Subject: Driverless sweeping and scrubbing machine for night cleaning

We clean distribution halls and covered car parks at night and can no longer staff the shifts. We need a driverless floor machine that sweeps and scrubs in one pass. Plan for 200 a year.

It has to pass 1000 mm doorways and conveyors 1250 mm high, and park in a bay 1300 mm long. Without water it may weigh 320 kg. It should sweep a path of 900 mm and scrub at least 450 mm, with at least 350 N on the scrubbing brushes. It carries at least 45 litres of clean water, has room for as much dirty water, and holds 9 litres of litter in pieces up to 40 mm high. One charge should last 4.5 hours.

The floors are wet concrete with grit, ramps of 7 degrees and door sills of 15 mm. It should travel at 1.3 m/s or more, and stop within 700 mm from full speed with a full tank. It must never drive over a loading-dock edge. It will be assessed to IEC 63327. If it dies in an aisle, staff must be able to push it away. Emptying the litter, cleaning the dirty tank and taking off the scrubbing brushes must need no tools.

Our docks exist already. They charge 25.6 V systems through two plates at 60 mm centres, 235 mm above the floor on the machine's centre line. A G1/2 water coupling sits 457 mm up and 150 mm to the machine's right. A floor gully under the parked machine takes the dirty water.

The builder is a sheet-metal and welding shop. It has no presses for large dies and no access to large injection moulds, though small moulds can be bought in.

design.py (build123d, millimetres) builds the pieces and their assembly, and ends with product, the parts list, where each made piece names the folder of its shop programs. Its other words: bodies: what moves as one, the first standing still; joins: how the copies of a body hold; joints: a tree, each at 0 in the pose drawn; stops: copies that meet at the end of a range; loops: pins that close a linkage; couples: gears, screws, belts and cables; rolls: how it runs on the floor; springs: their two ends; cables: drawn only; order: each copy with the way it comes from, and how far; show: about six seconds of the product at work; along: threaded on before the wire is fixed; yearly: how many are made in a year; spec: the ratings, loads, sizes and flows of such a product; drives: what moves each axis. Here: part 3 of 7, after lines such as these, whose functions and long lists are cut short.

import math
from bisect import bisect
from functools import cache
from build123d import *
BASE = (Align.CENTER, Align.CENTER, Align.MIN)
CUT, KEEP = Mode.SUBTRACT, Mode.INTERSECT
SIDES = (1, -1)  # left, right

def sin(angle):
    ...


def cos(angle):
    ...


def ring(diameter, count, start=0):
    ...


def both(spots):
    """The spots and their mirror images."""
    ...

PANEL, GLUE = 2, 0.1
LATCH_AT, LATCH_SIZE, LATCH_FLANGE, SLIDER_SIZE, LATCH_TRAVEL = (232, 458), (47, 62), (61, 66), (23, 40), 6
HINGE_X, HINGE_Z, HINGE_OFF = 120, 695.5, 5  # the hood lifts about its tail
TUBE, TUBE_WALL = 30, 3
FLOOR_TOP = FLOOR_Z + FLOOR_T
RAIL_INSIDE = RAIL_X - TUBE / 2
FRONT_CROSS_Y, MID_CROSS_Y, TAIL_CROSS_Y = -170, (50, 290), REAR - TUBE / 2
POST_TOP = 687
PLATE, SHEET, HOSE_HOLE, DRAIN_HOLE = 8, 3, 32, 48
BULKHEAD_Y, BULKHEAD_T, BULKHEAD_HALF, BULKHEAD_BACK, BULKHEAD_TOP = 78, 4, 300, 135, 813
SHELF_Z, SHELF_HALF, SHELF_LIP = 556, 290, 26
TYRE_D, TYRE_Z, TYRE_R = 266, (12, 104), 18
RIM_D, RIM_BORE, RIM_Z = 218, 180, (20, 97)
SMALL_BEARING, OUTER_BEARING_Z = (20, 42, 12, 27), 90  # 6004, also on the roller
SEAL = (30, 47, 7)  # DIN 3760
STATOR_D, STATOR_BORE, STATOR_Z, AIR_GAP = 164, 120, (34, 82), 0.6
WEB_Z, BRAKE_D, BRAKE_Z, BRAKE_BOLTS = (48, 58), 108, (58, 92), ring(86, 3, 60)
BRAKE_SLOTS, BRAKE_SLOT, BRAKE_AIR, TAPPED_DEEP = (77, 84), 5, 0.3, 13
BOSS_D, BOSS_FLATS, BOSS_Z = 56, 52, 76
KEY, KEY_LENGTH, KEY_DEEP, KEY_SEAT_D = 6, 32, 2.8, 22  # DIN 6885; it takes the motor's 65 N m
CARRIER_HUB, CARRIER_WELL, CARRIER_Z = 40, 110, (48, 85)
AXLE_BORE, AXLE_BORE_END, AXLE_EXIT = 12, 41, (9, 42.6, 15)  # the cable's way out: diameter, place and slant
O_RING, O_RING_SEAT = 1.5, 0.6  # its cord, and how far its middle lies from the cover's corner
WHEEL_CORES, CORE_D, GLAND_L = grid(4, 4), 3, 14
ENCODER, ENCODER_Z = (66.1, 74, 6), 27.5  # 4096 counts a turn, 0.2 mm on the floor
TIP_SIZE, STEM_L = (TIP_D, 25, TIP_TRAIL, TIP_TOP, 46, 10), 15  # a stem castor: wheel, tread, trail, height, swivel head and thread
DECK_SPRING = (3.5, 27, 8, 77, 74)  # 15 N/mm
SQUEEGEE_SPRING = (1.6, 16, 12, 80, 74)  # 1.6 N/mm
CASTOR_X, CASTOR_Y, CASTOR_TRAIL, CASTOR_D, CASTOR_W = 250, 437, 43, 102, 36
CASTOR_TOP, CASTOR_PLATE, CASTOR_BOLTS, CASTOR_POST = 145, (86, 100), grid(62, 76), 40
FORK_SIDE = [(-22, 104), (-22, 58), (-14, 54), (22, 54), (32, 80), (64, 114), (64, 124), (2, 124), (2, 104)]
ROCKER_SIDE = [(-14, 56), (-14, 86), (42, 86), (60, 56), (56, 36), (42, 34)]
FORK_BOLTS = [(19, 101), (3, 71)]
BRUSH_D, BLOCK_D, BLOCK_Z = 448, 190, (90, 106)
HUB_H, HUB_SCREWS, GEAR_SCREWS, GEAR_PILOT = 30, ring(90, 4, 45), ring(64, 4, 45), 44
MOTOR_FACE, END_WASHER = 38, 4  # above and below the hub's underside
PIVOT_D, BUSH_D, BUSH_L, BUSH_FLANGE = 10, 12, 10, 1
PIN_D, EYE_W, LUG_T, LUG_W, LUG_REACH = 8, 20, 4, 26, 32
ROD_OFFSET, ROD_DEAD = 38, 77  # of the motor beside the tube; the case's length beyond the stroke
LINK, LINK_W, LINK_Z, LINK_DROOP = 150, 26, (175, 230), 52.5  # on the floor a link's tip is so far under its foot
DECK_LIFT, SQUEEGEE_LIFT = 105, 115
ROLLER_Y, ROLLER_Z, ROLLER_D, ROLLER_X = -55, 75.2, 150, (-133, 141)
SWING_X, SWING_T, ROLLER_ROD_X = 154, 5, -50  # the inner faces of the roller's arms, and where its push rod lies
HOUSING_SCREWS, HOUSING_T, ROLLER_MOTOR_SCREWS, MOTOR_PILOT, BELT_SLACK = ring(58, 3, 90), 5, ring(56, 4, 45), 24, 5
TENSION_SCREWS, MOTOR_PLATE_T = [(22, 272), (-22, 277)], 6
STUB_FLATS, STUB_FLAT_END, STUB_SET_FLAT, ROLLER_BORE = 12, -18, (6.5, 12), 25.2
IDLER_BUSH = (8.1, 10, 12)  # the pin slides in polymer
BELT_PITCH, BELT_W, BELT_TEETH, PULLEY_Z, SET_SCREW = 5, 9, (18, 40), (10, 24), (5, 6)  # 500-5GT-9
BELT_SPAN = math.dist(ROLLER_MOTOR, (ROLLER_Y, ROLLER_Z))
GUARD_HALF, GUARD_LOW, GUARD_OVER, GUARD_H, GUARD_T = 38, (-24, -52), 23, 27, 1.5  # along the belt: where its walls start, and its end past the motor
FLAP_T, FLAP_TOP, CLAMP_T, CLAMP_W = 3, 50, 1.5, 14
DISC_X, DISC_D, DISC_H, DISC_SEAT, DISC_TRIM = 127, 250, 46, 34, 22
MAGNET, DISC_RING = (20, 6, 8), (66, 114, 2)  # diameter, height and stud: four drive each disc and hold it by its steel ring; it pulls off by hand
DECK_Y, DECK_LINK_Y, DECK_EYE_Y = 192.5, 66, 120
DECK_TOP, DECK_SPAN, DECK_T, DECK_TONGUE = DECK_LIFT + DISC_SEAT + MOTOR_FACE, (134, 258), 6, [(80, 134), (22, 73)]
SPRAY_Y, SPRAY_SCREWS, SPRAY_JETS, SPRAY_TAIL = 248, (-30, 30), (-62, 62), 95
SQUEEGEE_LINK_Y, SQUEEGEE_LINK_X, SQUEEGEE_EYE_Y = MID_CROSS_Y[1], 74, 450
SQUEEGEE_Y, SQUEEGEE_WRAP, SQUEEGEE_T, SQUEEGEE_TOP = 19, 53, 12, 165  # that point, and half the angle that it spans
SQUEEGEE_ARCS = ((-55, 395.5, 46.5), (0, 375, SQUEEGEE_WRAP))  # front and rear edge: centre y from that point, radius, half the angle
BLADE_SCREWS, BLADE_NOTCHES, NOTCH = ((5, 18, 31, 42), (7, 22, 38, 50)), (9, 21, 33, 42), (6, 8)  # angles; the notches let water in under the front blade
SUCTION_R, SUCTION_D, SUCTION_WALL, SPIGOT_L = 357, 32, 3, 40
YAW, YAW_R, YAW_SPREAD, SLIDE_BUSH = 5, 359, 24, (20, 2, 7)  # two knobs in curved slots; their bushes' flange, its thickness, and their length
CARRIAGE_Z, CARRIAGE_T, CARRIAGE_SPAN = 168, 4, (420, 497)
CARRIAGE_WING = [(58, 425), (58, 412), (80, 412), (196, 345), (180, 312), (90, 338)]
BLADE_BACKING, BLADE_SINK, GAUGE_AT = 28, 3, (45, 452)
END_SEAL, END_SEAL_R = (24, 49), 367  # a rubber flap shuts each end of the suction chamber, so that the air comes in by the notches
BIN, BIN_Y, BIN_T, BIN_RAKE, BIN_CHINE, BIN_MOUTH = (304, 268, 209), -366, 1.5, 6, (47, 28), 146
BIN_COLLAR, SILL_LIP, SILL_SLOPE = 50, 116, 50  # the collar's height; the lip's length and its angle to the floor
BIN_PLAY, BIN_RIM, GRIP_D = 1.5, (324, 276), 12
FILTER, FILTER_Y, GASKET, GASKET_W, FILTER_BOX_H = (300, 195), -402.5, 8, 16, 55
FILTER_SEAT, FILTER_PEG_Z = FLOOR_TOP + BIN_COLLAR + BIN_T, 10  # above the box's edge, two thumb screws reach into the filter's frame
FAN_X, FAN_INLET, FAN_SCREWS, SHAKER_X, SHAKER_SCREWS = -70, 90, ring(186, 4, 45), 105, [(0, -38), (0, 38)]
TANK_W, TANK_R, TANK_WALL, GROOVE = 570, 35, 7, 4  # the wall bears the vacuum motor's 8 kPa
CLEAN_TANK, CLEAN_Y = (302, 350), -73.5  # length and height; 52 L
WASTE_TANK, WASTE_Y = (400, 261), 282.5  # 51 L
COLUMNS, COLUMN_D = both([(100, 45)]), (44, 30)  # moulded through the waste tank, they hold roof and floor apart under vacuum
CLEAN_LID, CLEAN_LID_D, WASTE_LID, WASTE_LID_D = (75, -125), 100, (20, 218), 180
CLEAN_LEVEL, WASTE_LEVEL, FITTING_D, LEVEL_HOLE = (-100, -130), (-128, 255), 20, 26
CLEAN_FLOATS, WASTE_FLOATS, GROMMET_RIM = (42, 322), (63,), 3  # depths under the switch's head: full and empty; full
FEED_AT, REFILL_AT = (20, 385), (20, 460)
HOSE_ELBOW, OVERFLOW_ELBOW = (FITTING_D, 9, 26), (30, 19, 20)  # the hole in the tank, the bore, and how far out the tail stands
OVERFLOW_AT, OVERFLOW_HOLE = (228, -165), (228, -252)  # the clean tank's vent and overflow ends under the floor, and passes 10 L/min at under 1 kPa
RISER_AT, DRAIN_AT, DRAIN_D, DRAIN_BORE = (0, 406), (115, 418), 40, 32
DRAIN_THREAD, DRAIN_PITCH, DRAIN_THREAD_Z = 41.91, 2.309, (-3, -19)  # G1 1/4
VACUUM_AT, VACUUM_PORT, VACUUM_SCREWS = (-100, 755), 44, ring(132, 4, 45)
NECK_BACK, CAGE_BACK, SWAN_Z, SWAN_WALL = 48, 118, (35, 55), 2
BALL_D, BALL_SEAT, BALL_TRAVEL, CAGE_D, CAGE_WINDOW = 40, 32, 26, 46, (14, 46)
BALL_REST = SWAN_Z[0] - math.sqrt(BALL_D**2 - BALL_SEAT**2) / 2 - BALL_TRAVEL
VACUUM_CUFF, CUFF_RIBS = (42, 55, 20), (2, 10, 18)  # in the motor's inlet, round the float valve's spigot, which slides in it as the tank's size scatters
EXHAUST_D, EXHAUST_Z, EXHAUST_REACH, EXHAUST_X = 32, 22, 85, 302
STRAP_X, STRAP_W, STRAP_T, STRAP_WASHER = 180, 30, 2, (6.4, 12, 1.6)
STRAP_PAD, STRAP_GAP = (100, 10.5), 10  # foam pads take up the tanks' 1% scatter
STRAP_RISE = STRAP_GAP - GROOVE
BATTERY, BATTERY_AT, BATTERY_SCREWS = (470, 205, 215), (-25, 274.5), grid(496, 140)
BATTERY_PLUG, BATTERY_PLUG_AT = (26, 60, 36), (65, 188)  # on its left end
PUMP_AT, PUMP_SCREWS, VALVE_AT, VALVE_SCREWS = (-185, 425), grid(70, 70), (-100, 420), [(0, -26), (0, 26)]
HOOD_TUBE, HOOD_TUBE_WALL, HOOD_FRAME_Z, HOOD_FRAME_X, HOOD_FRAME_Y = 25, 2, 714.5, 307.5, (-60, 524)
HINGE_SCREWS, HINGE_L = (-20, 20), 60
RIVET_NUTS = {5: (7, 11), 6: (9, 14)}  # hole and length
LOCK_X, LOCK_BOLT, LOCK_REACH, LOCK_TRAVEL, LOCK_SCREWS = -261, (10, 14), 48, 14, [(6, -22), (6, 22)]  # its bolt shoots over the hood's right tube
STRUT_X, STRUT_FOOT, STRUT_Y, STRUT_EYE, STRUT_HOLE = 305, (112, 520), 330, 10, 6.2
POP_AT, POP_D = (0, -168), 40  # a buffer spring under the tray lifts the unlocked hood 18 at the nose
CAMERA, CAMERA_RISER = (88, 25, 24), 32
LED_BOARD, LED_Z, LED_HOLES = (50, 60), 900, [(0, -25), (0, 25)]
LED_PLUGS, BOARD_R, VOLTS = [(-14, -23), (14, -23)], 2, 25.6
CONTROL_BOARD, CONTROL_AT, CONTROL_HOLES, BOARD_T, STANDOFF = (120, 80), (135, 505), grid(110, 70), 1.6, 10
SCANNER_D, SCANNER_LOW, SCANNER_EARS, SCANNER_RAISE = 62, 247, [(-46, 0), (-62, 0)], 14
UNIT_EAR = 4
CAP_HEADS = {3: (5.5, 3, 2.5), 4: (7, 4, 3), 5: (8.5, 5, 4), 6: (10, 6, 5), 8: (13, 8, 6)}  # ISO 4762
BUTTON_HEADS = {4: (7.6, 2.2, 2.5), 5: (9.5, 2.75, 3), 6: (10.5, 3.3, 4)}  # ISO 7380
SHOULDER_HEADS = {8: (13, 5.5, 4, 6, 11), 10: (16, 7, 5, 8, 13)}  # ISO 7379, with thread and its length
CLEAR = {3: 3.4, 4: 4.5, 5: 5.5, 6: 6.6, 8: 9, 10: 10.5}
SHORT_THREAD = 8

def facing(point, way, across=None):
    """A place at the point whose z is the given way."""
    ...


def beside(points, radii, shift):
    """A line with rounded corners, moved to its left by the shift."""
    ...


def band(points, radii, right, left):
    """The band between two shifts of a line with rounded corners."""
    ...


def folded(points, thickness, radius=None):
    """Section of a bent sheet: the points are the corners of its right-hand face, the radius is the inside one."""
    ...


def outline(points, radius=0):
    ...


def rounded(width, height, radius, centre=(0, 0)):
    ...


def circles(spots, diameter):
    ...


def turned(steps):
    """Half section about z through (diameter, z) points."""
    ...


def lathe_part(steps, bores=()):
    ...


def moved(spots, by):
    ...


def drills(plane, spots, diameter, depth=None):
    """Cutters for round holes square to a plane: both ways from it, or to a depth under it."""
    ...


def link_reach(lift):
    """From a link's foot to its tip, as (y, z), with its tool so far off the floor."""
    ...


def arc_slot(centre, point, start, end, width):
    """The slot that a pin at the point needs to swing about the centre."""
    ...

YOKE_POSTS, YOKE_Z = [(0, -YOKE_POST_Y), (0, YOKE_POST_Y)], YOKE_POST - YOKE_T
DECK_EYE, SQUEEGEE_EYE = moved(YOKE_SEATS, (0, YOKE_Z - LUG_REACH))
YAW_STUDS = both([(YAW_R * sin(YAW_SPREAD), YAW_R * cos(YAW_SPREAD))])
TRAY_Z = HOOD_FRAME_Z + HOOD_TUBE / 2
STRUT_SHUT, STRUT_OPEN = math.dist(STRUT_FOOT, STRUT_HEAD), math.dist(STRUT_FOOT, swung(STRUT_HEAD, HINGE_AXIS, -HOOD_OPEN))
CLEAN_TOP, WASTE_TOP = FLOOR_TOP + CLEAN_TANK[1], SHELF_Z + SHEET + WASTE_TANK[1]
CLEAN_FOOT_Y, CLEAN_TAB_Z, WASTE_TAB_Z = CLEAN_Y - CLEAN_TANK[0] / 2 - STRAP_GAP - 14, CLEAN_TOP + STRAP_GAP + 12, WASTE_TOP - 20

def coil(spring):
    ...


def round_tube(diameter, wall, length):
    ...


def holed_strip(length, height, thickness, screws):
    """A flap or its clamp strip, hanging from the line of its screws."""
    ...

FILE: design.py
def make_deck_spring():
    return coil(DECK_SPRING)


def make_squeegee_spring():
    return coil(SQUEEGEE_SPRING)


def link_ends(y, lift):
    """The moving ends, as (y, z), of the two links that hang at y."""
    return moved([(y, z) for z in LINK_Z], link_reach(lift))


def make_deck():
    (front, rear), x, low, pivots = DECK_SPAN, RAIL_INSIDE + DECK_T, DECK_TOP - DECK_T, link_ends(DECK_LINK_Y, DECK_LIFT)
    y, top = pivots[1]
    side = [(front, low - 5), (rear, low - 5), (rear, low + 48), (y + 16, top + 16), (y - 16, top + 16), (front, low + 48)]
    discs = both([(DISC_X, DECK_Y)])
    with BuildPart() as deck:
        extrude(Plane.XZ * folded([(-x, 320), (-x, low), (x, low), (x, 320)], DECK_T, 2 * DECK_T), amount=400, both=True)
        extrude(Plane.YZ * outline(side, 4), amount=300, both=True, mode=KEEP)
        with BuildSketch(Plane.XY.offset(low)):
            Polygon(*[(-u, v) for u, v in DECK_TONGUE], *DECK_TONGUE[::-1], align=None)
            fillet(vertices().group_by(Axis.Y)[0], 10)
        extrude(amount=DECK_T)
        add(drills(Plane.XY, discs, GEAR_PILOT + 0.4) + drills(Plane.XY, [spot for disc in discs for spot in moved(GEAR_SCREWS, disc)], CLEAR[6]), mode=CUT)
        add(drills(Plane.XY, [(u, SPRAY_Y) for u in SPRAY_SCREWS], 4) + drills(Plane.XY, [(u, SPRAY_Y) for u in SPRAY_JETS], 10), mode=CUT)
        add(drills(Plane.YZ, pivots, 8.3) + drills(Plane.XY, moved(YOKE_POSTS, (0, DECK_EYE_Y)), 8.3), mode=CUT)
    return deck.part

def make_squeegee_carriage():
    (front, rear), x, z, pivots, centre = CARRIAGE_SPAN, SQUEEGEE_LINK_X, CARRIAGE_Z, link_ends(SQUEEGEE_LINK_Y, SQUEEGEE_LIFT), (0, SQUEEGEE_Y)
    y, top = pivots[1]
    side = [(front, z - 5), (rear, z - 5), (rear, z + 30), (y + 14, top + 14), (y - 14, top + 14), (y - 14, z + 50), (front, z + 30)]
    with BuildPart() as carriage:
        extrude(Plane.XZ * folded([(-x, 320), (-x, z), (x, z), (x, 320)], CARRIAGE_T), amount=500, both=True)
        extrude(Plane.YZ * outline(side, 4), amount=100, both=True, mode=KEEP)
        with BuildSketch(Plane.XY.offset(z)):
            add(outline([(-u, v) for u, v in CARRIAGE_WING] + CARRIAGE_WING[::-1], 3))
            add(arc_slot(centre, (0, SQUEEGEE_Y + SUCTION_R), -YAW, YAW, SUCTION_D + 10), mode=CUT)
            add([arc_slot(centre, stud, -YAW, YAW, BUSH_D + 0.4) for stud in moved(YAW_STUDS, centre)], mode=CUT)
        extrude(amount=CARRIAGE_T)
        add(drills(Plane.YZ, pivots, 8.3) + drills(Plane.XY, moved(YOKE_POSTS, (0, SQUEEGEE_EYE_Y)) + both([GAUGE_AT]), 8.3) + drills(Plane.YZ, [SQUEEGEE_EYE], 16), mode=CUT)
    return carriage.part


def blade_seats(edge, out=0, angles=None):
    """Places of the screws along the squeegee's front (0) or rear (1) edge, facing away from its body."""
    (centre, radius, _), way = SQUEEGEE_ARCS[edge], 2 * edge - 1
    rays = [Vector(sin(angle), cos(angle)) for angle in sorted(s * a for s in SIDES for a in angles or BLADE_SCREWS[edge])]
    return [Plane(Vector(0, centre, -SQUEEGEE_T / 2) + ray * (radius + way * out), x_dir=(0, 0, 1), z_dir=ray * way) for ray in rays]


def end_seats():
    """Places of the screws in the squeegee's two ends, with y up."""
    ways = [Vector(s * cos(SQUEEGEE_WRAP), -sin(SQUEEGEE_WRAP)) for s in SIDES]
    spots = both([(END_SEAL_R * sin(SQUEEGEE_WRAP), END_SEAL_R * cos(SQUEEGEE_WRAP), -SQUEEGEE_T / 2)])
    return [Plane(spot, x_dir=(-way.Y, way.X, 0), z_dir=way) for spot, way in zip(spots, ways)]


def make_squeegee_body():
    (front_y, front_r, _), (rear_y, rear_r, _) = SQUEEGEE_ARCS
    with BuildPart() as body:
        with BuildSketch():
            add(circles([(0, rear_y)], 2 * rear_r))
            add(circles([(0, front_y)], 2 * front_r), mode=CUT)
            Polygon((0, 0), *both([(2 * rear_r * sin(SQUEEGEE_WRAP), 2 * rear_r * cos(SQUEEGEE_WRAP))]), align=None, mode=KEEP)
        extrude(amount=-SQUEEGEE_T)
        add(drills(Plane.XY, [(0, SUCTION_R)], SUCTION_D - 2 * SUCTION_WALL) + drills(Plane.XY, YAW_STUDS, 8), mode=CUT)
        for seat in blade_seats(0) + blade_seats(1) + end_seats():
            add(drills(seat.offset(1), [(0, 0)], 4, 12), mode=CUT)
    return body.part


def make_suction_spigot():
    return round_tube(SUCTION_D, SUCTION_WALL, SPIGOT_L)


def blade_arc(edge, out, thickness):
    """Inside radius and half the angle of a strip that lies round the squeegee's body."""
    _, radius, half = SQUEEGEE_ARCS[edge]
    return radius + out if edge else radius - out - thickness, half


def curved_strip(edge, out, thickness, height):
    (inside, half), centre = blade_arc(edge, out, thickness), SQUEEGEE_ARCS[edge][0]
    with BuildPart() as strip:
        with BuildSketch(Plane((0, centre, 0), x_dir=(sin(half), cos(half), 0), z_dir=(cos(half), -sin(half), 0))):
            with Locations((inside + thickness / 2, -height / 2)):
                Rectangle(thickness, height)
        revolve(axis=Axis((0, centre, 0), (0, 0, 1)), revolution_arc=2 * half)
        for seat in blade_seats(edge, 10):
            add(drills(seat, [(0, 0)], CLEAR[4], 12), mode=CUT)
    return strip.part


def make_front_blade():
    height, (wide, high) = SQUEEGEE_TOP - SQUEEGEE_LIFT, NOTCH
    with BuildPart() as blade:
        add(curved_strip(0, CLAMP_T, FLAP_T, height))
        for seat in blade_seats(0, angles=BLADE_NOTCHES):
            extrude(seat * rounded(2 * high, wide, 0, (SQUEEGEE_T / 2 - height, 0)), amount=2 * FLAP_T, both=True, mode=CUT)
    return blade.part


def make_rear_blade():
    return curved_strip(1, 0, FLAP_T, SQUEEGEE_TOP - SQUEEGEE_LIFT)


def make_front_blade_backing():
    return curved_strip(0, 0, CLAMP_T, BLADE_BACKING)


def make_front_blade_strip():
    return curved_strip(0, CLAMP_T + FLAP_T, CLAMP_T, SQUEEGEE_T)


def make_rear_blade_strip():
    return curved_strip(1, FLAP_T, CLAMP_T, BLADE_BACKING)


def make_end_seal():
    return holed_strip(*END_SEAL, FLAP_T, [0])


def make_end_seal_strip():
    return holed_strip(END_SEAL[0], BLADE_BACKING, CLAMP_T, [0])


# ---------------------------------------------------------------- bin and tanks
def bin_section():
    """The corners of the bin's outside, seen from the front; its chines clear the side brushes."""
    x, low, (wide, high) = BIN[0] / 2, -BIN[2], BIN_CHINE
    return [(-x, 0), (-x, low + high), (wide - x, low), (x - wide, low), (x, low + high), (x, 0)]


def make_bin_wrapper():
    with BuildPart() as wrapper:
        extrude(Plane.XZ * folded(bin_section(), BIN_T), amount=BIN[1] / 2, both=True)
        split(bisect_by=Plane((0, BIN[1] / 2, -BIN_COLLAR), z_dir=(0, -cos(BIN_RAKE), sin(BIN_RAKE))))
    return wrapper.part


def bin_plate(top):
    """A plate that is welded into an end of the bin, and stops so far under its rim."""
    edges, start, end = beside(bin_section(), [2 * BIN_T] * 4, BIN_T)
    with BuildPart() as plate:
        with BuildSketch():
            add(Face(Wire([*edges, Edge.make_line(end, start)])))
            add(rounded(BIN[0], BIN[2], 0, (0, -top - BIN[2] / 2)), mode=KEEP)
        extrude(amount=BIN_T / 2, both=True)
    return plate.part


def make_bin_end():
    return bin_plate(0)


def make_bin_sill():
    lean, root = 90 + BIN_RAKE - SILL_SLOPE, BIN_MOUTH + 10
    knee = (-BIN_MOUTH, -BIN_T / 2)
    lip = folded([(-root, knee[1]), knee, (knee[0] + SILL_LIP * cos(lean), knee[1] + SILL_LIP * sin(lean))], BIN_T)
    with BuildPart() as sill:
        add(bin_plate(root))
        extrude(Plane.YZ * lip, amount=BIN[0] / 2 - BIN_T, both=True)
    return sill.part


def make_bin_rim():  # its closed rear part keeps thrown grit off the filter
    with BuildPart() as rim:
        with BuildSketch():
            RectangleRounded(*BIN_RIM, 6)
            add(rounded(FILTER[0] - 2 * GASKET_W, FILTER[1] - 2 * GASKET_W, 10, (0, FILTER_Y - BIN_Y)), mode=CUT)
        extrude(amount=BIN_T)
    return rim.part


def make_bin_grip():
    with BuildPart() as grip:
        Cylinder(GRIP_D / 2, BIN[0] - 2 * BIN_T)
    return grip.part


def make_filter_box_end():
    with BuildPart() as end:
        with BuildSketch():
            Rectangle(FILTER[0] - 2 * PANEL, FILTER_BOX_H - PANEL, align=(Align.CENTER, Align.MIN))
            fillet(vertices().group_by(Axis.Y)[0], PANEL)
        extrude(amount=SHEET / 2, both=True)
    return end.part


def make_filter_box():
    (width, length), drop = FILTER, -FILTER_BOX_H
    with BuildPart() as box:
        extrude(Plane.XZ * folded([(width / 2, drop), (width / 2, 0), (-width / 2, 0), (-width / 2, drop)], PANEL), amount=length / 2, both=True)
        add(drills(Plane.XY, [(FAN_X, 0)], FAN_INLET) + drills(Plane.XY, moved(FAN_SCREWS, (FAN_X, 0)) + moved(SHAKER_SCREWS, (SHAKER_X, 0)), CLEAR[4]), mode=CUT)
        add(drills(Plane.YZ, [(0, drop + FILTER_PEG_Z)], 4), mode=CUT)
    return box.part


@cache
def tank_body(size, wall=0):
    """A tank standing on z = 0, less a wall; two shallow grooves take the straps and stiffen it."""
    length, height = size
    reach, flat = STRAP_W / 2 + 8, STRAP_W / 2 + 0.2
    bend = wall * math.tan(math.atan2(GROOVE, reach - flat) / 2)
    stations = [(TANK_W / 2 - wall, 0), (STRAP_X + reach + bend, 0), (STRAP_X + flat + bend, GROOVE), (STRAP_X - flat - bend, GROOVE), (STRAP_X - reach - bend, 0)]
    with BuildPart() as body:
        sections = [Plane.YZ.offset(x) * rounded(length - 2 * (wall + dip), height - 2 * (wall + dip), TANK_R - wall - dip, (0, height / 2)) for x, dip in stations + [(-x, dip) for x, dip in stations[::-1]]]
        loft(sections, ruled=True)
        fillet(body.edges().group_by(Axis.X)[0] + body.edges().group_by(Axis.X)[-1], TANK_R - 2 - wall)
    return body.part


def make_clean_tank():
    top = Plane.XY.offset(CLEAN_TANK[1])
    with BuildPart() as tank:
        add(tank_body(CLEAN_TANK))
        add(tank_body(CLEAN_TANK, TANK_WALL), mode=CUT)
        add(drills(top, moved([CLEAN_LID], (0, -CLEAN_Y)), CLEAN_LID_D, 10) + drills(top, moved([CLEAN_LEVEL], (0, -CLEAN_Y)), LEVEL_HOLE, 10), mode=CUT)
        add(drills(top, moved([OVERFLOW_AT], (0, -CLEAN_Y)), OVERFLOW_ELBOW[0], 10), mode=CUT)
        add(drills(Plane.YZ.offset(10 - TANK_W / 2), moved([FEED_AT, REFILL_AT], (-CLEAN_Y, -FLOOR_TOP)), FITTING_D, 12), mode=CUT)
    return tank.part


def waste_body(wall=0):
    (mouth, waist), high = (d + 2 * wall for d in COLUMN_D), WASTE_TANK[1]
    with BuildPart() as body:
        add(tank_body(WASTE_TANK, wall))
        add([lathe_part([(mouth, 0), (waist, high / 2), (mouth, high)]).moved(Pos(spot)) for spot in COLUMNS], mode=CUT)
        ends = body.faces().filter_by(GeomType.CONE).edges().filter_by(GeomType.CIRCLE).filter_by(lambda e: e.is_closed).group_by(Axis.Z)
        fillet(ends[0] + ends[-1], 2 * TANK_WALL - wall)
    return body.part


def make_waste_tank():
    top, bottom = Plane.XY.offset(WASTE_TANK[1]), Plane.XY.offset(9)
    with BuildPart() as tank:
        add(waste_body())
        add(waste_body(TANK_WALL), mode=CUT)
        add(drills(top, moved([WASTE_LID], (0, -WASTE_Y)), WASTE_LID_D, 10) + drills(top, moved([WASTE_LEVEL], (0, -WASTE_Y)), LEVEL_HOLE, 10), mode=CUT)
        add(drills(bottom, moved([RISER_AT], (0, -WASTE_Y)), SUCTION_D + 6, 10) + drills(bottom, moved([DRAIN_AT], (0, -WASTE_Y)), DRAIN_D, 10), mode=CUT)
        add(drills(Plane.XZ.offset(WASTE_TANK[0] / 2), [(VACUUM_AT[0], VACUUM_AT[1] - SHELF_Z - SHEET)], VACUUM_PORT, 10), mode=CUT)
    return tank.part


def make_clean_strap():
    front, top = CLEAN_Y - CLEAN_TANK[0] / 2 - STRAP_RISE, CLEAN_TOP + STRAP_RISE
    corners = [(CLEAN_FOOT_Y - 12, FLOOR_TOP), (front, FLOOR_TOP), (front, top), (BULKHEAD_Y, top), (BULKHEAD_Y, CLEAN_TAB_Z + 12)]
    with BuildPart() as strap:
        extrude(Plane.YZ * band(corners, (2 * STRAP_T, TANK_R, 2 * STRAP_T), 0, STRAP_T), amount=STRAP_W / 2, both=True)
        add(drills(Plane.XY.offset(FLOOR_TOP + 5), [(0, CLEAN_FOOT_Y)], CLEAR[6], 6) + drills(Plane.XZ, [(0, CLEAN_TAB_Z)], CLEAR[4]), mode=CUT)
    return strap.part


def make_waste_strap():
    rear, top = WASTE_Y + WASTE_TANK[0] / 2 + STRAP_RISE, WASTE_TOP + STRAP_RISE
    corners = [(BULKHEAD_Y, WASTE_TAB_Z - 12), (BULKHEAD_Y, top), (rear, top), (rear, POST_TOP), (TAIL_CROSS_Y + 12, POST_TOP)]
    with BuildPart() as strap:
        extrude(Plane.YZ * band(corners, (STRAP_T, TANK_R, 2 * STRAP_T), 0, STRAP_T), amount=STRAP_W / 2, both=True)
        add(drills(Plane.XY.offset(POST_TOP + 5), [(0, TAIL_CROSS_Y)], CLEAR[6], 6) + drills(Plane.XZ.offset(5 - BULKHEAD_Y), [(0, WASTE_TAB_Z)], CLEAR[4], 6), mode=CUT)
    return strap.part


def bare_board(size, holes):
    with BuildPart() as board:
        extrude(rounded(*size, BOARD_R), amount=BOARD_T)
        add(drills(Plane.XY, holes, 3.2), mode=CUT)
    return board.part


def make_control_board():
    return bare_board(CONTROL_BOARD, CONTROL_HOLES)


def make_led_board():
    return bare_board(LED_BOARD, LED_HOLES)


# ---------------------------------------------------------------- bought: fasteners
def socket_screw(head, d, length, key, top):
    """A head outline as (diameter, z) on a shank, with a hexagon socket."""
    with BuildPart() as screw:
        revolve(turned([(0, -length), (0.8 * d, -length), (d, 0.1 * d - length), *head, (0, top)]), Axis.Z)
        with BuildSketch(Plane.XY.offset(top)):
            RegularPolygon(key / 2, 6, major_radius=False)
        extrude(amount=-0.6 * key, mode=CUT)
    return screw.part


@cache
def make_cap_screw(d, length):
    across, high, key = CAP_HEADS[d]
    return socket_screw([(d, 0), (across, 0), (across, 0.9 * high), (0.9 * across, high)], d, length, key, high)


@cache
def make_button_screw(d, length):
    across, high, key = BUTTON_HEADS[d]
    return socket_screw([(d, 0), (across, 0), (across, 0.15 * high), (0.8 * across, 0.65 * high), (1.3 * key, high)], d, length, key, high)


def make_top_screw():  # ISO 10642 M5 x 16
    return socket_screw([(5, -3.1), (11.2, 0)], 5, 16, 3, 0)


@cache
def make_shoulder_screw(d, shoulder, short=False):
    across, high, key, thread, reach = SHOULDER_HEADS[d]
    head = [(thread, -shoulder), (d - 0.03, -shoulder), (d - 0.03, 0), (across, 0), (across, high - 0.6), (across - 1.2, high)]
    return socket_screw(head, thread, shoulder + (SHORT_THREAD if short else reach), key, high)


def make_set_screw(d, length):
    return socket_screw([(d, 0)], d, length, d / 2, 0)


def hexagon(flats, high, bore=0):
    with BuildPart() as piece:
        with BuildSketch():
            RegularPolygon(flats / 2, 6, major_radius=False)
        extrude(amount=high)
        if bore:
            Hole(bore / 2)
    return piece.part


@cache
def make_bolt(length):  # ISO 4017 M8
    with BuildPart() as bolt:
        add(hexagon(13, 5.3))
        Cylinder(4, length, align=(Align.CENTER, Align.CENTER, Align.MAX))
    return bolt.part


@cache
def make_lock_nut(d):  # ISO 10511
    flats, high, collar = {4: (7, 3.2, 5), 6: (10, 5.2, 7), 8: (13, 6.8, 9.2)}[d]
    with BuildPart() as nut:
        add(hexagon(flats, high))
        Cylinder(0.47 * flats, collar, align=BASE)
        Hole(d / 2)
    return nut.part


def make_plain_nut():  # ISO 4032 M8
    return hexagon(13, 6.8, 8)


def make_panel_nut(d):
    return hexagon(d + 6, 4, d)


def sleeve(bore, outside, length):
    return round_tube(outside, (outside - bore) / 2, length)


def make_end_washer():
    return sleeve(8.4, 28, END_WASHER)


@cache
def make_rivet_nut(d):
    hole, length = RIVET_NUTS[d]
    return sleeve(d, hole + 0.04, length)


def make_grommet(hole, wall, bore):
    """A rubber sleeve that is squeezed in a hole, with a bead that springs out under the wall."""
    low = -wall - 4
    return lathe_part([(hole - 1, low), (hole + 2, -wall - 1), (hole + 0.6, -wall), (hole + 0.6, 0), (hole + 8, 0), (hole + 6, GROMMET_RIM)], [(bore, low), (bore, GROMMET_RIM)])


def make_guard_spacer():
    return sleeve(4.3, 8, GUARD_H - GUARD_T)


def make_scanner_spacer():
    return sleeve(5.3, 10, SCANNER_RAISE)


def make_camera_spacer():
    return sleeve(3.2, 8, CAMERA_RISER)


def make_standoff():  # self-clinching, M3
    return sleeve(3, 4.2, STANDOFF)


def make_bush():  # ISO 3547, flanged
    return lathe_part([(18, 0), (18, BUSH_FLANGE), (BUSH_D, BUSH_FLANGE), (BUSH_D, BUSH_L)], [(PIVOT_D + 0.05, 0), (PIVOT_D + 0.05, BUSH_L)])


def make_idler_bush():
    return sleeve(*IDLER_BUSH)


def make_slide_bush():
    flange, thickness, length = SLIDE_BUSH
    return lathe_part([(flange, 0), (flange, thickness), (BUSH_D, thickness), (BUSH_D, length)], [(8.1, 0), (8.1, length)])


def make_pot_magnet():
    d, high, stud = MAGNET
    return lathe_part([(d - 2, -high), (d, 1 - high), (d, 0), (6, 0), (6, stud)])


def make_star_knob():
    with BuildPart() as knob:
        with BuildSketch(Plane.XY.offset(13)):
            Circle(20)
            with PolarLocations(23, 7):
                Circle(7, mode=CUT)
        extrude(amount=13)
        Cylinder(10, 13, align=BASE)
        Cylinder(4, 18, align=(Align.CENTER, Align.CENTER, Align.MAX))
    return knob.part


def make_thumb_screw(length):
    return lathe_part([(4, -length), (4, 0), (8, 0), (8, 6), (16, 6), (16, 9.5)])


# ---------------------------------------------------------------- bought: wheels and castors
def make_inner_ring(size):
    return sleeve(size[0], size[3], size[2])


def make_outer_ring(size):
    return sleeve(size[3] + 0.5, size[1], size[2])


def ball_track(play):
    _, _, width, land = SMALL_BEARING
    return [(land + play, 0), (land + play, 3), (land + 6 + play, 5), (land + 6 + play, width - 5), (land + play, width - 3), (land + play, width)]


def make_sealed_inner_ring():
    bore, _, width, _ = SMALL_BEARING
    return lathe_part(ball_track(0), [(bore, 0), (bore, width)])


def make_sealed_outer_ring():
    _, outside, width, _ = SMALL_BEARING
    return lathe_part([(outside, 0), (outside, width)], ball_track(0.1))


def make_shaft_seal():
    bore, outside, width = SEAL
    return lathe_part([(outside, 0), (outside, width)], [(bore + 3, 0), (bore, 4), (bore, 5), (bore + 5, width)])


def make_o_ring():
    with BuildPart() as seal:
        Torus(RIM_BORE / 2 + O_RING_SEAT, O_RING / 2)
    return seal.part


def make_axle_gland():
    with BuildPart() as gland:
        add(lathe_part([(AXLE_BORE + 0.8, 0), (AXLE_BORE + 0.8, GLAND_L - 2), (AXLE_BORE - 1, GLAND_L)]))
        add(drills(Plane.XY, WHEEL_CORES, CORE_D), mode=CUT)
    return gland.part


def make_encoder_ring():
    return sleeve(*ENCODER)


def make_circlip(groove):
    with BuildPart() as clip:
        add(Pos(0, 0, groove[1] + 0.02) * sleeve(groove[0], groove[0] + 7, 1.2))
        with Locations((13, 0, groove[1])):
            Box(10, 4, 5, mode=CUT)
    return clip.part


def make_key():
    with BuildPart() as key:
        with BuildSketch(Plane.YZ.offset(-KEY_SEAT_D / 2 + 3.5)):
            with Locations((0, sum(CARRIER_Z) / 2)):
                SlotOverall(KEY_LENGTH, KEY, rotation=90)
        extrude(amount=-KEY)
    return key.part


def make_tyre():
    with BuildPart() as tyre:
        with BuildSketch(Plane.XZ):
            with Locations(((TYRE_D + RIM_D) / 4 + 0.05, sum(TYRE_Z) / 2)):
                Rectangle((TYRE_D - RIM_D) / 2 - 0.1, TYRE_Z[1] - TYRE_Z[0])
            fillet(vertices().group_by(Axis.X)[-1], TYRE_R)
        revolve(axis=Axis.Z)
    return tyre.part


def make_stator():
    with BuildPart() as stator:
        with BuildSketch(Plane.XY.offset(STATOR_Z[0])):
            Circle(STATOR_D / 2)
            Circle(STATOR_D / 2 - 3, mode=CUT)
            with PolarLocations(STATOR_D / 2, 24, start_angle=7.5):
                Rectangle(10, 3, mode=CUT)
            with PolarLocations(STATOR_D / 2 - 10, 24):
                Rectangle(17, 8)
            Circle(STATOR_BORE / 2 + 6)
            Circle(STATOR_BORE / 2, mode=CUT)
        extrude(amount=STATOR_Z[1] - STATOR_Z[0])
    return stator.part


def make_winding():
    low, high = STATOR_Z
    with BuildPart() as coil:
        with BuildSketch(Plane.YZ.offset(STATOR_BORE / 2 + 6.5)):
            with Locations((0, (low + high) / 2)):
                RectangleRounded(16, high - low + 12, 6)
                Rectangle(8, high - low, mode=CUT)
        extrude(amount=11)
    with BuildPart() as winding:
        add([coil.part.rotate(Axis.Z, 15 * k) for k in range(24)])
        revolve(turned([(136, low - 8), (142, low - 8), (142, low - 3), (136, low - 3)]), Axis.Z)
    return winding.part


def make_hall_board():
    with BuildPart() as board:
        revolve(turned([(88, 35), (STATOR_BORE, 35), (STATOR_BORE, 35 + BOARD_T), (88, 35 + BOARD_T)]).rotate(Axis.Z, -40), Axis.Z, 80)
        with Locations((51, 0, 35)):
            Box(10, 22, 10.5, align=BASE)
        with Locations((ENCODER[1] / 2 + 6.5, 0, ENCODER_Z)):
            Box(12, 14, 35 - ENCODER_Z, align=BASE)  # the encoder's head
    return board.part


def make_magnet_ring():
    with BuildPart() as magnets:
        with BuildSketch(Plane.XY.offset(STATOR_Z[0])):
            Circle(RIM_BORE / 2 - 0.04)
            Circle(STATOR_D / 2 + AIR_GAP, mode=CUT)
            with PolarLocations(STATOR_D / 2, 28):
                Rectangle(7, 1.5, mode=CUT)
        extrude(amount=STATOR_Z[1] - STATOR_Z[0])
    return magnets.part


def make_brake():
    low, high = BRAKE_Z
    slots = [point for z in BRAKE_SLOTS for point in ((BOSS_D + 3, z), (98, z), (98, z + BRAKE_SLOT), (BOSS_D + 3, z + BRAKE_SLOT))]
    with BuildPart() as brake:
        add(lathe_part([(BRAKE_D, low), (BRAKE_D, high)], [(BOSS_D + 3, low), *slots, (BOSS_D + 3, high)]))
        add(drills(Plane.XY.offset(low + TAPPED_DEEP), BRAKE_BOLTS, 5, TAPPED_DEEP), mode=CUT)
    return brake.part


def make_brake_disc():
    with BuildPart() as disc:
        with BuildSketch(Plane.XY.offset(BRAKE_AIR)):
            Circle(47.5)
            add(circles([(0, 0)], BOSS_D + 0.2) & rounded(BOSS_FLATS + 0.2, 70, 0), mode=CUT)
        extrude(amount=BRAKE_SLOT - 2 * BRAKE_AIR)
    return disc.part


def make_swivel_stem(size):
    *_, head, d = size
    return lathe_part([(18, -15), (18, -12.1), (12, -12.1), (12, -5.9), (head, -5.9), (head, -2), (head - 8, 0), (d, 0), (d, STEM_L)])


def make_swivel_fork(size):
    wheel, tread, trail, height, head, _ = size
    axle, x, crown = (trail, wheel / 2), tread / 2 + 4, height - 9
    side = [(-head / 2, crown + 3), (-head / 2, crown - 8), (axle[0] - 6, axle[1] - 8), (axle[0] + 9, axle[1] - 8), (head / 2, crown + 3)]
    with BuildPart() as fork:
        extrude(Plane.XZ * folded([(x, 10), (x, crown), (-x, crown), (-x, 10)], SHEET, 1), amount=40, both=True)
        extrude(Plane.YZ * outline(side, 2), amount=x, both=True, mode=KEEP)
        add(lathe_part([(tread, crown - 1), (head, crown + 1), (head, crown + 3)]))
        add(drills(Plane.XY, [(0, 0)], 12.2), mode=CUT)
        extrude(Plane.YZ * circles([axle], 8), amount=x + 2, both=True)
    return fork.part


def make_swivel_wheel(size):
    diameter, tread, *_ = size
    with BuildPart() as wheel:
        Cylinder(diameter / 2, tread)
        fillet(wheel.edges().filter_by(GeomType.CIRCLE), 4)
        Cylinder(8, tread + 1.6)
        Hole(4.05)
    return wheel.part


def make_castor_plate():
    with BuildPart() as plate:
        extrude(Plane.XY.offset(CASTOR_TOP) * rounded(*CASTOR_PLATE, 8), amount=-7)
        add(lathe_part([(26, 116), (26, 119.9), (16, 119.9), (16, 132.1), (60, 132.1), (60, 139)]))
        add(drills(Plane.XY, CASTOR_BOLTS, CLEAR[8]), mode=CUT)
    return plate.part


def make_castor_fork():
    axle = (CASTOR_TRAIL, CASTOR_D / 2)
    with BuildPart() as fork:
        extrude(Plane.XZ * folded([(28, 30), (28, 124), (-28, 124), (-28, 30)], 4, 2), amount=80, both=True)
        extrude(Plane.YZ * outline([(y, z + 6 * (z > 120)) for y, z in FORK_SIDE], 3), amount=30, both=True, mode=KEEP)
        add(lathe_part([(50, 120), (50, 124), (60, 126), (60, 132)]))
        add(drills(Plane.XY, [(0, 0)], 16.2), mode=CUT)
        for side in SIDES:
            extrude(Plane.YZ.offset(side * 20) * outline(ROCKER_SIDE, 6), amount=4, dir=(side, 0, 0))
            add([hexagon(13, 5.5).moved(facing((side * 28, y, z), (side, 0, 0))) for y, z in FORK_BOLTS])
            add(socket_screw([(12, 0), (15, 0), (15, 7), (13, 8)], 12, 26, 6, 8).moved(facing((side * 24, *axle), (side, 0, 0))))
    return fork.part


def make_castor_spring():
    with BuildPart() as block:
        with Locations((0, -37, 64)):
            Box(50, 30, 38, align=BASE)
        chamfer(block.edges().filter_by(Axis.Z), 4)
        with Locations((0, -19, 68)):
            Box(39.8, 12, 30, align=BASE)
        add([hexagon(13, 5).moved(Pos(x, -37, 59)) for x in (-14, 14)])
    return block.part


def make_castor_wheel():
    half = CASTOR_W / 2
    with BuildPart() as wheel:
        Cylinder(CASTOR_D / 2, CASTOR_W)
        fillet(wheel.edges().filter_by(GeomType.CIRCLE), 12)
        for side in SIDES:
            revolve(turned([(44, side * half), (70, side * half), (66, side * (half - 4)), (48, side * (half - 4))]), Axis.Z, mode=CUT)
        Cylinder(11, 39.6)
        Hole(6.05)
    return wheel.part


# ---------------------------------------------------------------- bought: motors, push rods and brushes
def make_gearmotor(gearbox, motor, length):
    top = MOTOR_FACE + length
    with BuildPart() as case:
        steps = [(GEAR_PILOT, MOTOR_FACE - 4), (GEAR_PILOT, MOTOR_FACE), (gearbox, MOTOR_FACE), (gearbox, MOTOR_FACE + 56), (motor, MOTOR_FACE + 60), (motor, top - 22), (motor - 2, top - 21), (motor - 2, top - 4), (motor - 10, top)]
        add(lathe_part(steps, [(25.1, MOTOR_FACE - 4), (25.1, 70), (0, 70)]))
        add(drills(Plane.XY.offset(MOTOR_FACE + 12), GEAR_SCREWS, 6, 12), mode=CUT)
    return case.part


def make_gearmotor_shaft():
    with BuildPart() as shaft:
        add(lathe_part([(19, 1), (19.98, 1.5), (19.98, HUB_H), (25, HUB_H), (25, 69.8)], [(8, 1), (8, 20), (0, 20)]))
        with Locations((10, 0, 4)):
            Box(5, KEY - 0.02, 22, align=BASE)  # DIN 6885 key
    return shaft.part


def make_brush_block():
    low, high = BLOCK_Z
    with BuildPart() as block:
        add(lathe_part([(BLOCK_D, low), (BLOCK_D, high - 1), (BLOCK_D - 2, high)], [(40, low), (40, high)]))
        add(drills(Plane.XY, HUB_SCREWS, CLEAR[6]) + drills(Plane.XY.offset(high - 8), HUB_SCREWS, 13, 20), mode=CUT)
    return block.part


def make_bristle_cone():
    low, high = BLOCK_Z
    with BuildPart() as cone:
        with BuildSketch(Plane.XZ):
            Polygon((BLOCK_D / 2, high - 4), (BLOCK_D / 2, low), (60, low), (BRUSH_D / 2 - 50, 0), (BRUSH_D / 2 + 4, 0), align=None)
            fillet(vertices().sort_by(Axis.X)[-1], 2.5)
        revolve(axis=Axis.Z)
    return cone.part


def make_disc_block():
    gutter = [(190, DISC_H), (196, DISC_H - 10), (156, DISC_H - 10), (156, DISC_H)]  # catches the jet and leads it to the bristles
    steps = [(DISC_D - 6, DISC_TRIM), (DISC_D - 6, DISC_H - 3), (DISC_D - 12, DISC_H), *gutter, (146, DISC_H), (128.6, DISC_SEAT + 3), (128.6, DISC_SEAT)]
    with BuildPart() as block:
        add(lathe_part(steps, [(40, DISC_TRIM), (40, DISC_SEAT)]))
        add(drills(Plane.XY.offset(DISC_SEAT), HUB_SCREWS, MAGNET[0] + 0.4, MAGNET[1]) + drills(Plane.XY.offset(DISC_H - 9), ring(186, 8), 8, 20), mode=CUT)
        add(make_disc_ring(), mode=CUT)
    return block.part


def make_disc_ring():
    (bore, outside, thick), top = DISC_RING, DISC_SEAT - MAGNET[1]
    return lathe_part([(outside, top - thick), (outside, top)], [(bore, top - thick), (bore, top)])


def make_disc_bristles():
    return lathe_part([(DISC_D, 0), (DISC_D - 8, DISC_TRIM)], [(130, 0), (124, DISC_TRIM)])


def make_roller():
    right, left = ROLLER_X
    bore = circles([(0, 0)], ROLLER_BORE)
    with BuildPart() as roller:
        with BuildSketch(Plane.XY.offset(right)):
            Circle(30)
            with PolarLocations(ROLLER_D / 4 + 12, 8, start_angle=22.5):
                Trapezoid(18, ROLLER_D / 2 - 24, 85, rotation=90)
            Circle(ROLLER_D / 2, mode=KEEP)
        extrude(amount=left - right)
        extrude(Plane.XY.offset(left) * (bore & rounded(STUB_FLATS + 0.2, 30, 0)), amount=-10, mode=CUT)
        extrude(Plane.XY.offset(right) * bore, amount=10, mode=CUT)
    return roller.part


def make_roller_motor():
    with BuildPart() as motor:
        add(lathe_part([(68, -120), (76, -116), (76, 0), (MOTOR_PILOT - 0.4, 0), (MOTOR_PILOT - 0.4, 3)]))
        add(drills(Plane.XY.offset(3), [(0, 0)], 10.1, 33) + drills(Plane.XY, ROLLER_MOTOR_SCREWS, 5, TAPPED_DEEP), mode=CUT)
    return motor.part


def make_roller_motor_shaft():
    with BuildPart() as shaft:
        add(lathe_part([(9.98, -29.8 - MOTOR_PLATE_T), (9.98, SWING_T + PULLEY_Z[1])]))
        with Locations((9.5, 0, SWING_T + PULLEY_Z[0])):
            Box(10, 10, 30, align=BASE, mode=CUT)
    return shaft.part


def pulley_radius(teeth):
    return teeth * BELT_PITCH / math.tau - 0.57


def make_pulley(teeth, bore):
    (low, high), radius = PULLEY_Z, pulley_radius(teeth)
    with BuildPart() as pulley:
        with BuildSketch(Plane.XY.offset(low + 2)):
            Circle(radius)
            with PolarLocations(radius - 0.6, teeth):
                Circle(1.6, mode=CUT)
        extrude(amount=high - low - 4)
        with Locations((0, 0, low + 1), (0, 0, high - 1)):
            Cylinder(radius + 2.5, 2)
        add(drills(Plane.XY, [(0, 0)], bore) + drills(Plane.YZ.offset(40), [(0, (low + high) / 2)], SET_SCREW[0], 40), mode=CUT)
    return pulley.part


def belt_outline(grown):
    (small, large), span = (pulley_radius(teeth) + grown for teeth in BELT_TEETH), BELT_SPAN
    lean = math.degrees(math.asin((large - small) / span))
    with BuildSketch() as sketch:
        with BuildLine():
            upper = CenterArc((span, 0), small, lean - 90, 180 - 2 * lean)
            lower = CenterArc((0, 0), large, 90 - lean, 180 + 2 * lean)
            Line(upper @ 1, lower @ 0)
            Line(lower @ 1, upper @ 0)
        make_face()
    return sketch.sketch


def make_belt():
    with BuildPart() as belt:
        extrude(belt_outline(1.7) - belt_outline(0.02), amount=BELT_W / 2, both=True)
    return belt.part


def make_rod_case(size, eye=Plane.YZ):
    top = size[0] + ROD_DEAD
    with BuildPart() as case:
        with BuildSketch(Plane.XY.offset(14)):
            with Locations((ROD_OFFSET / 2, 0)):
                SlotCenterToCenter(ROD_OFFSET, 44)
        extrude(amount=30)
        fillet(case.edges().filter_by(Plane.XY), 2.5)
        with BuildSketch(eye):
            Circle(EYE_W / 2)
            Rectangle(EYE_W, 15, align=(Align.CENTER, Align.MIN))
            Circle(PIN_D / 2 + 0.05, mode=CUT)
        extrude(amount=EYE_W / 2, both=True)
        add(lathe_part([(33, 44), (33, top - 14), (36, top - 14), (36, top)], [(20.2, 44), (20.2, top)]))
        add(lathe_part([(34, 44), (34, 99), (28, 102)]).moved(Pos(ROD_OFFSET, 0)))
    return case.part

def make_rod(size):
    with BuildPart() as rod:
        add(lathe_part([(EYE_W, 44 - size[1]), (EYE_W, 8), (EYE_W - 4, 10)]))
        add(drills(Plane.YZ, [(0, 0)], PIN_D + 0.1), mode=CUT)
    return rod.part


def strut_eye(z):
    with BuildPart() as eye:
        with BuildSketch(Plane.YZ):
            with Locations((0, z)):
                Circle(9)
                Circle(PIN_D / 2 + 0.05, mode=CUT)
        extrude(amount=STRUT_EYE / 2 - 0.1, both=True)
    return eye.part


def make_strut_rod():
    piston = STRUT_SHUT - 32
    with BuildPart() as rod:
        add([lathe_part([(8, 7), (8, piston), (14.9, piston), (14.9, piston + 6)]), strut_eye(0)])
    return rod.part


def make_strut_tube():
    guide_top = 2 * STRUT_SHUT - STRUT_OPEN - 32
    with BuildPart() as case:
        add(lathe_part([(18, guide_top - 18), (18, STRUT_SHUT - 20), (8, STRUT_SHUT - 18), (8, STRUT_SHUT - 7)], [(8.1, guide_top - 18), (8.1, guide_top), (15, guide_top), (15, STRUT_SHUT - 23), (0, STRUT_SHUT - 23)]))
        add(strut_eye(STRUT_SHUT))
    return case.part


# ---------------------------------------------------------------- bought: hinges and latch
def hinge_leaf(way, screws, hole):
    """The leaf that points up (1) has the middle knuckle, the other the outer ones and the pin."""
    third = HINGE_L / 6
    with BuildPart() as leaf:
        extrude(Plane.XZ.offset(HINGE_OFF) * rounded(HINGE_L, 29, 2, (0, way * 19.5)), amount=-2.5)
        for x, width in [(0, 2 * third - 0.3)] if way > 0 else [(s * 2 * third, 2 * third) for s in SIDES]:
            with BuildSketch(Plane.YZ.offset(x)):
                Circle(4.5)
                add(rounded(2.5, 8, 0, (1.25 - HINGE_OFF, way * 4)))
            extrude(amount=width / 2, both=True)
        Cylinder(2.05 if way > 0 else 2, HINGE_L, rotation=(0, 90, 0), mode=CUT if way > 0 else Mode.ADD)
        add(drills(Plane.XZ, [(u, screws) for u in HINGE_SCREWS], hole), mode=CUT)
    return leaf.part


def make_hinge_foot():
    return hinge_leaf(-1, POST_TOP - TUBE / 2 - HINGE_Z, CLEAR[6])


def make_hinge_leaf():
    return hinge_leaf(1, HOOD_FRAME_Z - HINGE_Z, CLEAR[5])


def make_hatch_hinge_foot():
    with BuildPart() as foot:
        for y in (-11, 11):
            extrude(Plane.XZ.offset(y) * (circles([(0, 0)], 5) + rounded(5, 2, 0, (-2, -1.8)) + rounded(1.5, 8, 0, (-3.75, -4.8))), amount=4, both=True)
        extrude(Plane.XZ * rounded(1.5, 14, 0, (-3.75, -13)), amount=15, both=True)
        Cylinder(1.25, 30, rotation=(90, 0, 0))
    return foot.part


def make_hatch_hinge_leaf():
    with BuildPart() as leaf:
        with BuildSketch(Plane.XZ):
            Circle(2.5)
            add([rounded(5, 2, 0, (-2, 1.8)), rounded(1.5, 20, 0, (-3.75, 10.8)), rounded(4.5, 1, 0, (2.25, -0.5))])  # neck, leaf and the heel that stops it
            Circle(1.3, mode=CUT)
        extrude(amount=6.8, both=True)
    return leaf.part


def make_latch():
    with BuildPart() as latch:
        extrude(Plane.XY.offset(1.5) * rounded(*LATCH_SIZE, 2), amount=-16)
        extrude(Plane.XY.offset(-PANEL) * rounded(*LATCH_FLANGE, 3, (0, (LATCH_SIZE[1] - LATCH_FLANGE[1]) / 2)), amount=-2)
        extrude(Plane.XY.offset(2) * rounded(SLIDER_SIZE[0], SLIDER_SIZE[1] + LATCH_TRAVEL, 0), amount=-14.1, mode=CUT)
        extrude(Plane.XY.offset(-2.1) * rounded(16.2, 20, 0, (0, 25)), amount=-10, mode=CUT)
    return latch.part


def make_latch_slider():  # its ramp starts 3 under the panel's edge, so that the hatch shuts with a push
    with BuildPart() as slider:
        extrude(Plane.XY.offset(0.5) * rounded(SLIDER_SIZE[0] - 0.2, SLIDER_SIZE[1], 0, (0, LATCH_TRAVEL / 2)), amount=-12.5)
        extrude(Plane.YZ * outline([(20, -2.2), (40, -2.2), (40, -2.8), (33, -12), (20, -12)]), amount=8, both=True)
    return slider.part


def make_hood_lock():
    width, height = LOCK_BOLT
    with BuildPart() as lock:
        extrude(rounded(20, 56, 4, (LOCK_SCREWS[0][0], 0)), amount=UNIT_EAR)
        extrude(rounded(54, 28, 2), amount=24)
        extrude(Plane.XY.offset(6.9) * rounded(LOCK_REACH + LOCK_TRAVEL, height + 0.2, 0, ((LOCK_TRAVEL - LOCK_REACH) / 2, 0)), amount=width + 0.2, mode=CUT)
        extrude(Plane.XY.offset(6.9) * rounded(4 + LOCK_TRAVEL, height + 6.2, 0, (LOCK_TRAVEL / 2 - 2, 0)), amount=width + 0.2, mode=CUT)
        add(drills(Plane.XY, LOCK_SCREWS, CLEAR[4]), mode=CUT)
    return lock.part


def make_hood_bolt():
    width, height = LOCK_BOLT
    with BuildPart() as bolt:
        extrude(Plane.XY.offset(7) * outline([(-LOCK_REACH, -height / 2), (0, -height / 2), (0, height / 2), (height - 1 - LOCK_REACH, height / 2), (-LOCK_REACH, 1 - height / 2)]), amount=width)
        extrude(Plane.XY.offset(7) * rounded(4, height + 6, 0, (-2, 0)), amount=width)
    return bolt.part


def make_buffer():
    return lathe_part([(24, 0), (18, HOOD_FRAME_Z - HOOD_TUBE / 2 - CLEAN_TOP - STRAP_RISE - STRAP_T)])


def make_hood_spring():  # 60 long when free, and drawn nearly as the shut hood squeezes it
    length = TRAY_Z - CLEAN_TOP + 0.5
    return lathe_part([(POP_D - 8 * (k % 2), length * k / 5) for k in range(6)], [(12, 0), (12, length)])


def make_strap_washer():
    return sleeve(*STRAP_WASHER)


def make_strap_pad():  # 15 thick when free, and drawn nearly as the strap squeezes it
    with BuildPart() as pad:
        Box(STRAP_W - 2, *STRAP_PAD, align=BASE)
    return pad.part


# ---------------------------------------------------------------- bought: air and water
def make_filter():
    """Its foam frame is pushed into the filter box; the box's weight and the fan's suction press it on the bin."""
    width, length = FILTER
    opening = rounded(width - 2 * GASKET_W, length - 2 * GASKET_W, 3)
    with BuildPart() as panel:
        extrude(rounded(width, length, 3) - opening, amount=GASKET)  # the foam is 11 thick, and is drawn squeezed
        extrude(rounded(width - 2 * PANEL + 1, length - 2 * SHEET + 1, 3) - opening, amount=GASKET + 20)
        pleats = [(x, GASKET * 0.25 + 40 * (k % 2)) for k, x in enumerate(range(-140, 141, 10))]
        extrude(Plane.XZ * outline(pleats + [(x, z + 5) for x, z in pleats[::-1]]), amount=length / 2 - 10, both=True)
        for side in SIDES:
            add(drills(Plane((side * width / 2, 0, GASKET + FILTER_PEG_Z), z_dir=(side, 0, 0)), [(0, 0)], CLEAR[4], 13), mode=CUT)
    return panel.part


def make_dust_fan():
    with BuildPart() as fan:
        with BuildSketch():
            Circle(82)
            with PolarLocations(88, 4, start_angle=45):
                SlotOverall(24, 14)
        extrude(amount=3)
        extrude(circles([(0, 0)], 164) + rounded(52, 92, 0, (56, 46)) - circles(FAN_SCREWS, 14), amount=58)
        Cylinder(40, 72, align=BASE)
        add(drills(Plane.XY.offset(52), [(0, 0)], FAN_INLET, 52) + drills(Plane.XY, FAN_SCREWS, CLEAR[4]), mode=CUT)
        extrude(Plane.XY.offset(5) * rounded(44, 100, 0, (56, 48)) + Plane.XY.offset(5) * circles([(0, 0)], 150), amount=47, mode=CUT)
        with Locations((56, 91, 4)), GridLocations(9, 1, 4, 1):
            Box(2, 2, 49, align=BASE)
    return fan.part


def make_shaker():
    with BuildPart() as shaker:
        extrude(rounded(36, 90, 5), amount=3)
        with Locations((0, 0, 22)):
            Cylinder(20, 58, rotation=(90, 0, 0))
        add(drills(Plane.XY, SHAKER_SCREWS, CLEAR[4]), mode=CUT)
    return shaker.part


def make_vacuum_motor():
    _, inlet, deep = VACUUM_CUFF
    outlet = Plane.YZ.offset(EXHAUST_REACH)
    with BuildPart() as motor:
        add(lathe_part([(116, 0), (116, 44), (104, 52), (82, 52), (82, 96), (60, 104)], [(inlet, 0), (inlet, deep), (inlet - 8, deep), (inlet - 8, deep + 10), (0, deep + 10)]))
        with BuildSketch():
            with PolarLocations(62, 4, start_angle=45):
                SlotOverall(20, 12)
        extrude(amount=4)
        extrude(outlet * circles([(0, EXHAUST_Z)], EXHAUST_D - 2), amount=-35)
        add(drills(Plane.XY, VACUUM_SCREWS, CLEAR[4]) + drills(outlet, [(0, EXHAUST_Z)], EXHAUST_D - 5, 45), mode=CUT)
    return motor.part


def make_float_valve():
    """Its flange is welded all round inside the tank's wall; its swan neck runs under the roof to the ball's seat."""
    (seat, top), wall, reach, floor = SWAN_Z, SWAN_WALL, 24, BALL_REST - BALL_D / 2
    level, neck, cage, back = Plane((0, 0, 0), (1, 0, 0), (0, 1, 0)), (0, NECK_BACK), (0, CAGE_BACK), -NECK_BACK - 23
    with BuildPart() as valve:
        add(lathe_part([(44, back), (44, -TANK_WALL - 3), (56, -TANK_WALL - 3), (56, -TANK_WALL), (VACUUM_PORT - 0.2, -TANK_WALL), (VACUUM_PORT - 0.2, reach - 4), (VACUUM_PORT - 4, reach)]))
        extrude(level * circles([neck], 40), amount=seat)
        extrude(level.offset(seat) * circles([cage], CAGE_D), amount=floor - wall - seat)
        for inset, mode in ((0, Mode.ADD), (wall, CUT)):
            with BuildSketch(level.offset(seat + inset)):
                SlotCenterPoint((0, (NECK_BACK + CAGE_BACK) / 2), cage, CAGE_D + 2 - 2 * inset)
            extrude(amount=top - seat - 2 * inset, mode=mode)
        add(drills(Plane.XY.offset(reach), [(0, 0)], 38, reach - back - 3) + drills(level.offset(seat + wall), [neck], 34, seat + wall), mode=CUT)
        add(drills(level.offset(seat + wall), [cage], BALL_SEAT, wall) + drills(level.offset(seat), [cage], CAGE_D - 2 * wall, seat - floor), mode=CUT)
        with Locations(level.offset(floor)), Locations(cage), PolarLocations(CAGE_D / 2, 6):
            Box(10, *CAGE_WINDOW, align=BASE, mode=CUT)
    return valve.part


def make_float_ball():
    with BuildPart() as ball:
        Sphere(BALL_D / 2)
    return ball.part


def make_vacuum_gasket():
    bore, outside, length = VACUUM_CUFF
    ribs = [point for z in CUFF_RIBS for point in ((bore + 5, z - 2), (bore, z - 1), (bore, z + 1), (bore + 5, z + 2))]
    return lathe_part([(outside, 0), (outside, length)], ribs)


def make_tank_lid(d):
    low = -TANK_WALL - 7
    with BuildPart() as lid:
        add(lathe_part([(d - 2, low), (d + 3, -TANK_WALL - 1), (d + 1.5, -TANK_WALL), (d + 1.5, 0), (d + 18, 0), (d + 18, 6), (d + 12, 9)], [(d - 10, low), (d - 10, 2), (0, 2)]))
        with Locations((0, 0, 11)):
            Box(d - 20, 10, 6)
    return lid.part


def make_level_switch(floats):
    stem = [step for depth in floats[::-1] for step in ((8, -depth - 12), (18, -depth - 12), (18, 12 - depth), (8, 12 - depth))]
    return lathe_part([(8, -floats[-1] - 16), *stem, (8, -19), (FITTING_D, -15), (FITTING_D, 0), (28, 0), (28, 9)])


def make_tank_elbow(size):
    hole, bore, out = size
    top = out + bore / 2 + 4
    with BuildPart() as elbow:
        add(lathe_part([(hole - 2, -10), (hole, -8), (hole, 0), (hole + 8, 0), (hole + 8, 4), (hole - 2, 4), (hole - 2, top)]))
        add(lathe_part([(bore + 4, 0), (bore + 4, 30)]).moved(facing((0, 0, out), (1, 0, 0))))
        add(drills(Plane.XY.offset(top - 3), [(0, 0)], bore + 1, top + 10) + drills(Plane.YZ.offset(30), [(0, out)], bore, 30), mode=CUT)
    return elbow.part


def make_tank_riser():
    bore = SUCTION_D - 2 * SUCTION_WALL
    return lathe_part([(SUCTION_D, -35), (SUCTION_D, -3), (46, -3), (46, 0), (SUCTION_D + 6, 0), (SUCTION_D + 6, 10), (SUCTION_D, 12), (SUCTION_D, 230)], [(bore, -35), (bore, 230)])


def make_drain_boss():
    high, low = DRAIN_THREAD_Z
    return lathe_part([(DRAIN_THREAD, low), (DRAIN_THREAD, high), (56, high), (56, 0), (DRAIN_D, 0), (DRAIN_D, TANK_WALL)], [(DRAIN_BORE, low), (DRAIN_BORE, TANK_WALL)])


def make_drain_valve():
    high, low = DRAIN_THREAD_Z
    with BuildPart() as valve:
        add(lathe_part([(37, -100), (37, -74), (58, -74), (58, high - 1)]))
        with Locations((51, 0, -44)):
            Box(52, 46, 44)
        Hole(DRAIN_BORE / 2)
        add(drills(Plane.XY, [(0, 0)], DRAIN_THREAD, -low), mode=CUT)
    return valve.part


def make_pump():
    with BuildPart() as pump:
        extrude(rounded(86, 84, 6), amount=3)
        extrude(rounded(50, 30, 3), amount=20)
        add(lathe_part([(13, -84), (13, -68), (58, -68), (58, -22), (54, -22), (54, 58), (46, 62)]).moved(facing((0, 0, 41), (1, 0, 0), (0, 0, -1))))
        add(lathe_part([(13, 60), (13, 88)]).moved(Pos(-45, 0)))
        add(drills(Plane.XY, PUMP_SCREWS, CLEAR[5]), mode=CUT)
        add(drills(Plane.YZ.offset(-36), [(0, 41)], 9, 50) + drills(Plane.XY.offset(88), [(-45, 0)], 8, 47), mode=CUT)
    return pump.part


def make_water_valve():
    with BuildPart() as valve:
        extrude(rounded(36, 66, 5), amount=3)
        add(lathe_part([(13, -22), (13, 0), (28, 0), (28, 44), (13, 44), (13, 62)]))
        with Locations((26, 0, 26)):
            Box(32, 30, 30)
        add(drills(Plane.XY, VALVE_SCREWS, CLEAR[5]) + drills(Plane.XY, [(0, 0)], 8), mode=CUT)
    return valve.part


def make_spray_bar():
    with BuildPart() as spray:
        Box(2 * SPRAY_TAIL + 14, 16, 14, align=BASE)
        add([lathe_part([(8, -12), (8, 0)]).moved(Pos(x, 0)) for x in SPRAY_JETS])
        add(lathe_part([(11, 0), (11, 32)]).moved(Pos(-SPRAY_TAIL, 0)))
        add(drills(Plane.XY, [(x, 0) for x in SPRAY_SCREWS], CLEAR[4]), mode=CUT)
    return spray.part


# ---------------------------------------------------------------- bought: electrics and sensors
def make_battery():
    width, length, height = BATTERY
    with BuildPart() as battery:
        extrude(rounded(width, length, 8), amount=height)
        chamfer(battery.edges().group_by(Axis.Z)[-1], 4)
        extrude(rounded(width + 52, length - 30, 8), amount=5)
        with Locations(((width + BATTERY_PLUG[0]) / 2, *BATTERY_PLUG_AT)):
            Box(*BATTERY_PLUG)
        add(drills(Plane.XY, BATTERY_SCREWS, CLEAR[6]), mode=CUT)
    return battery.part
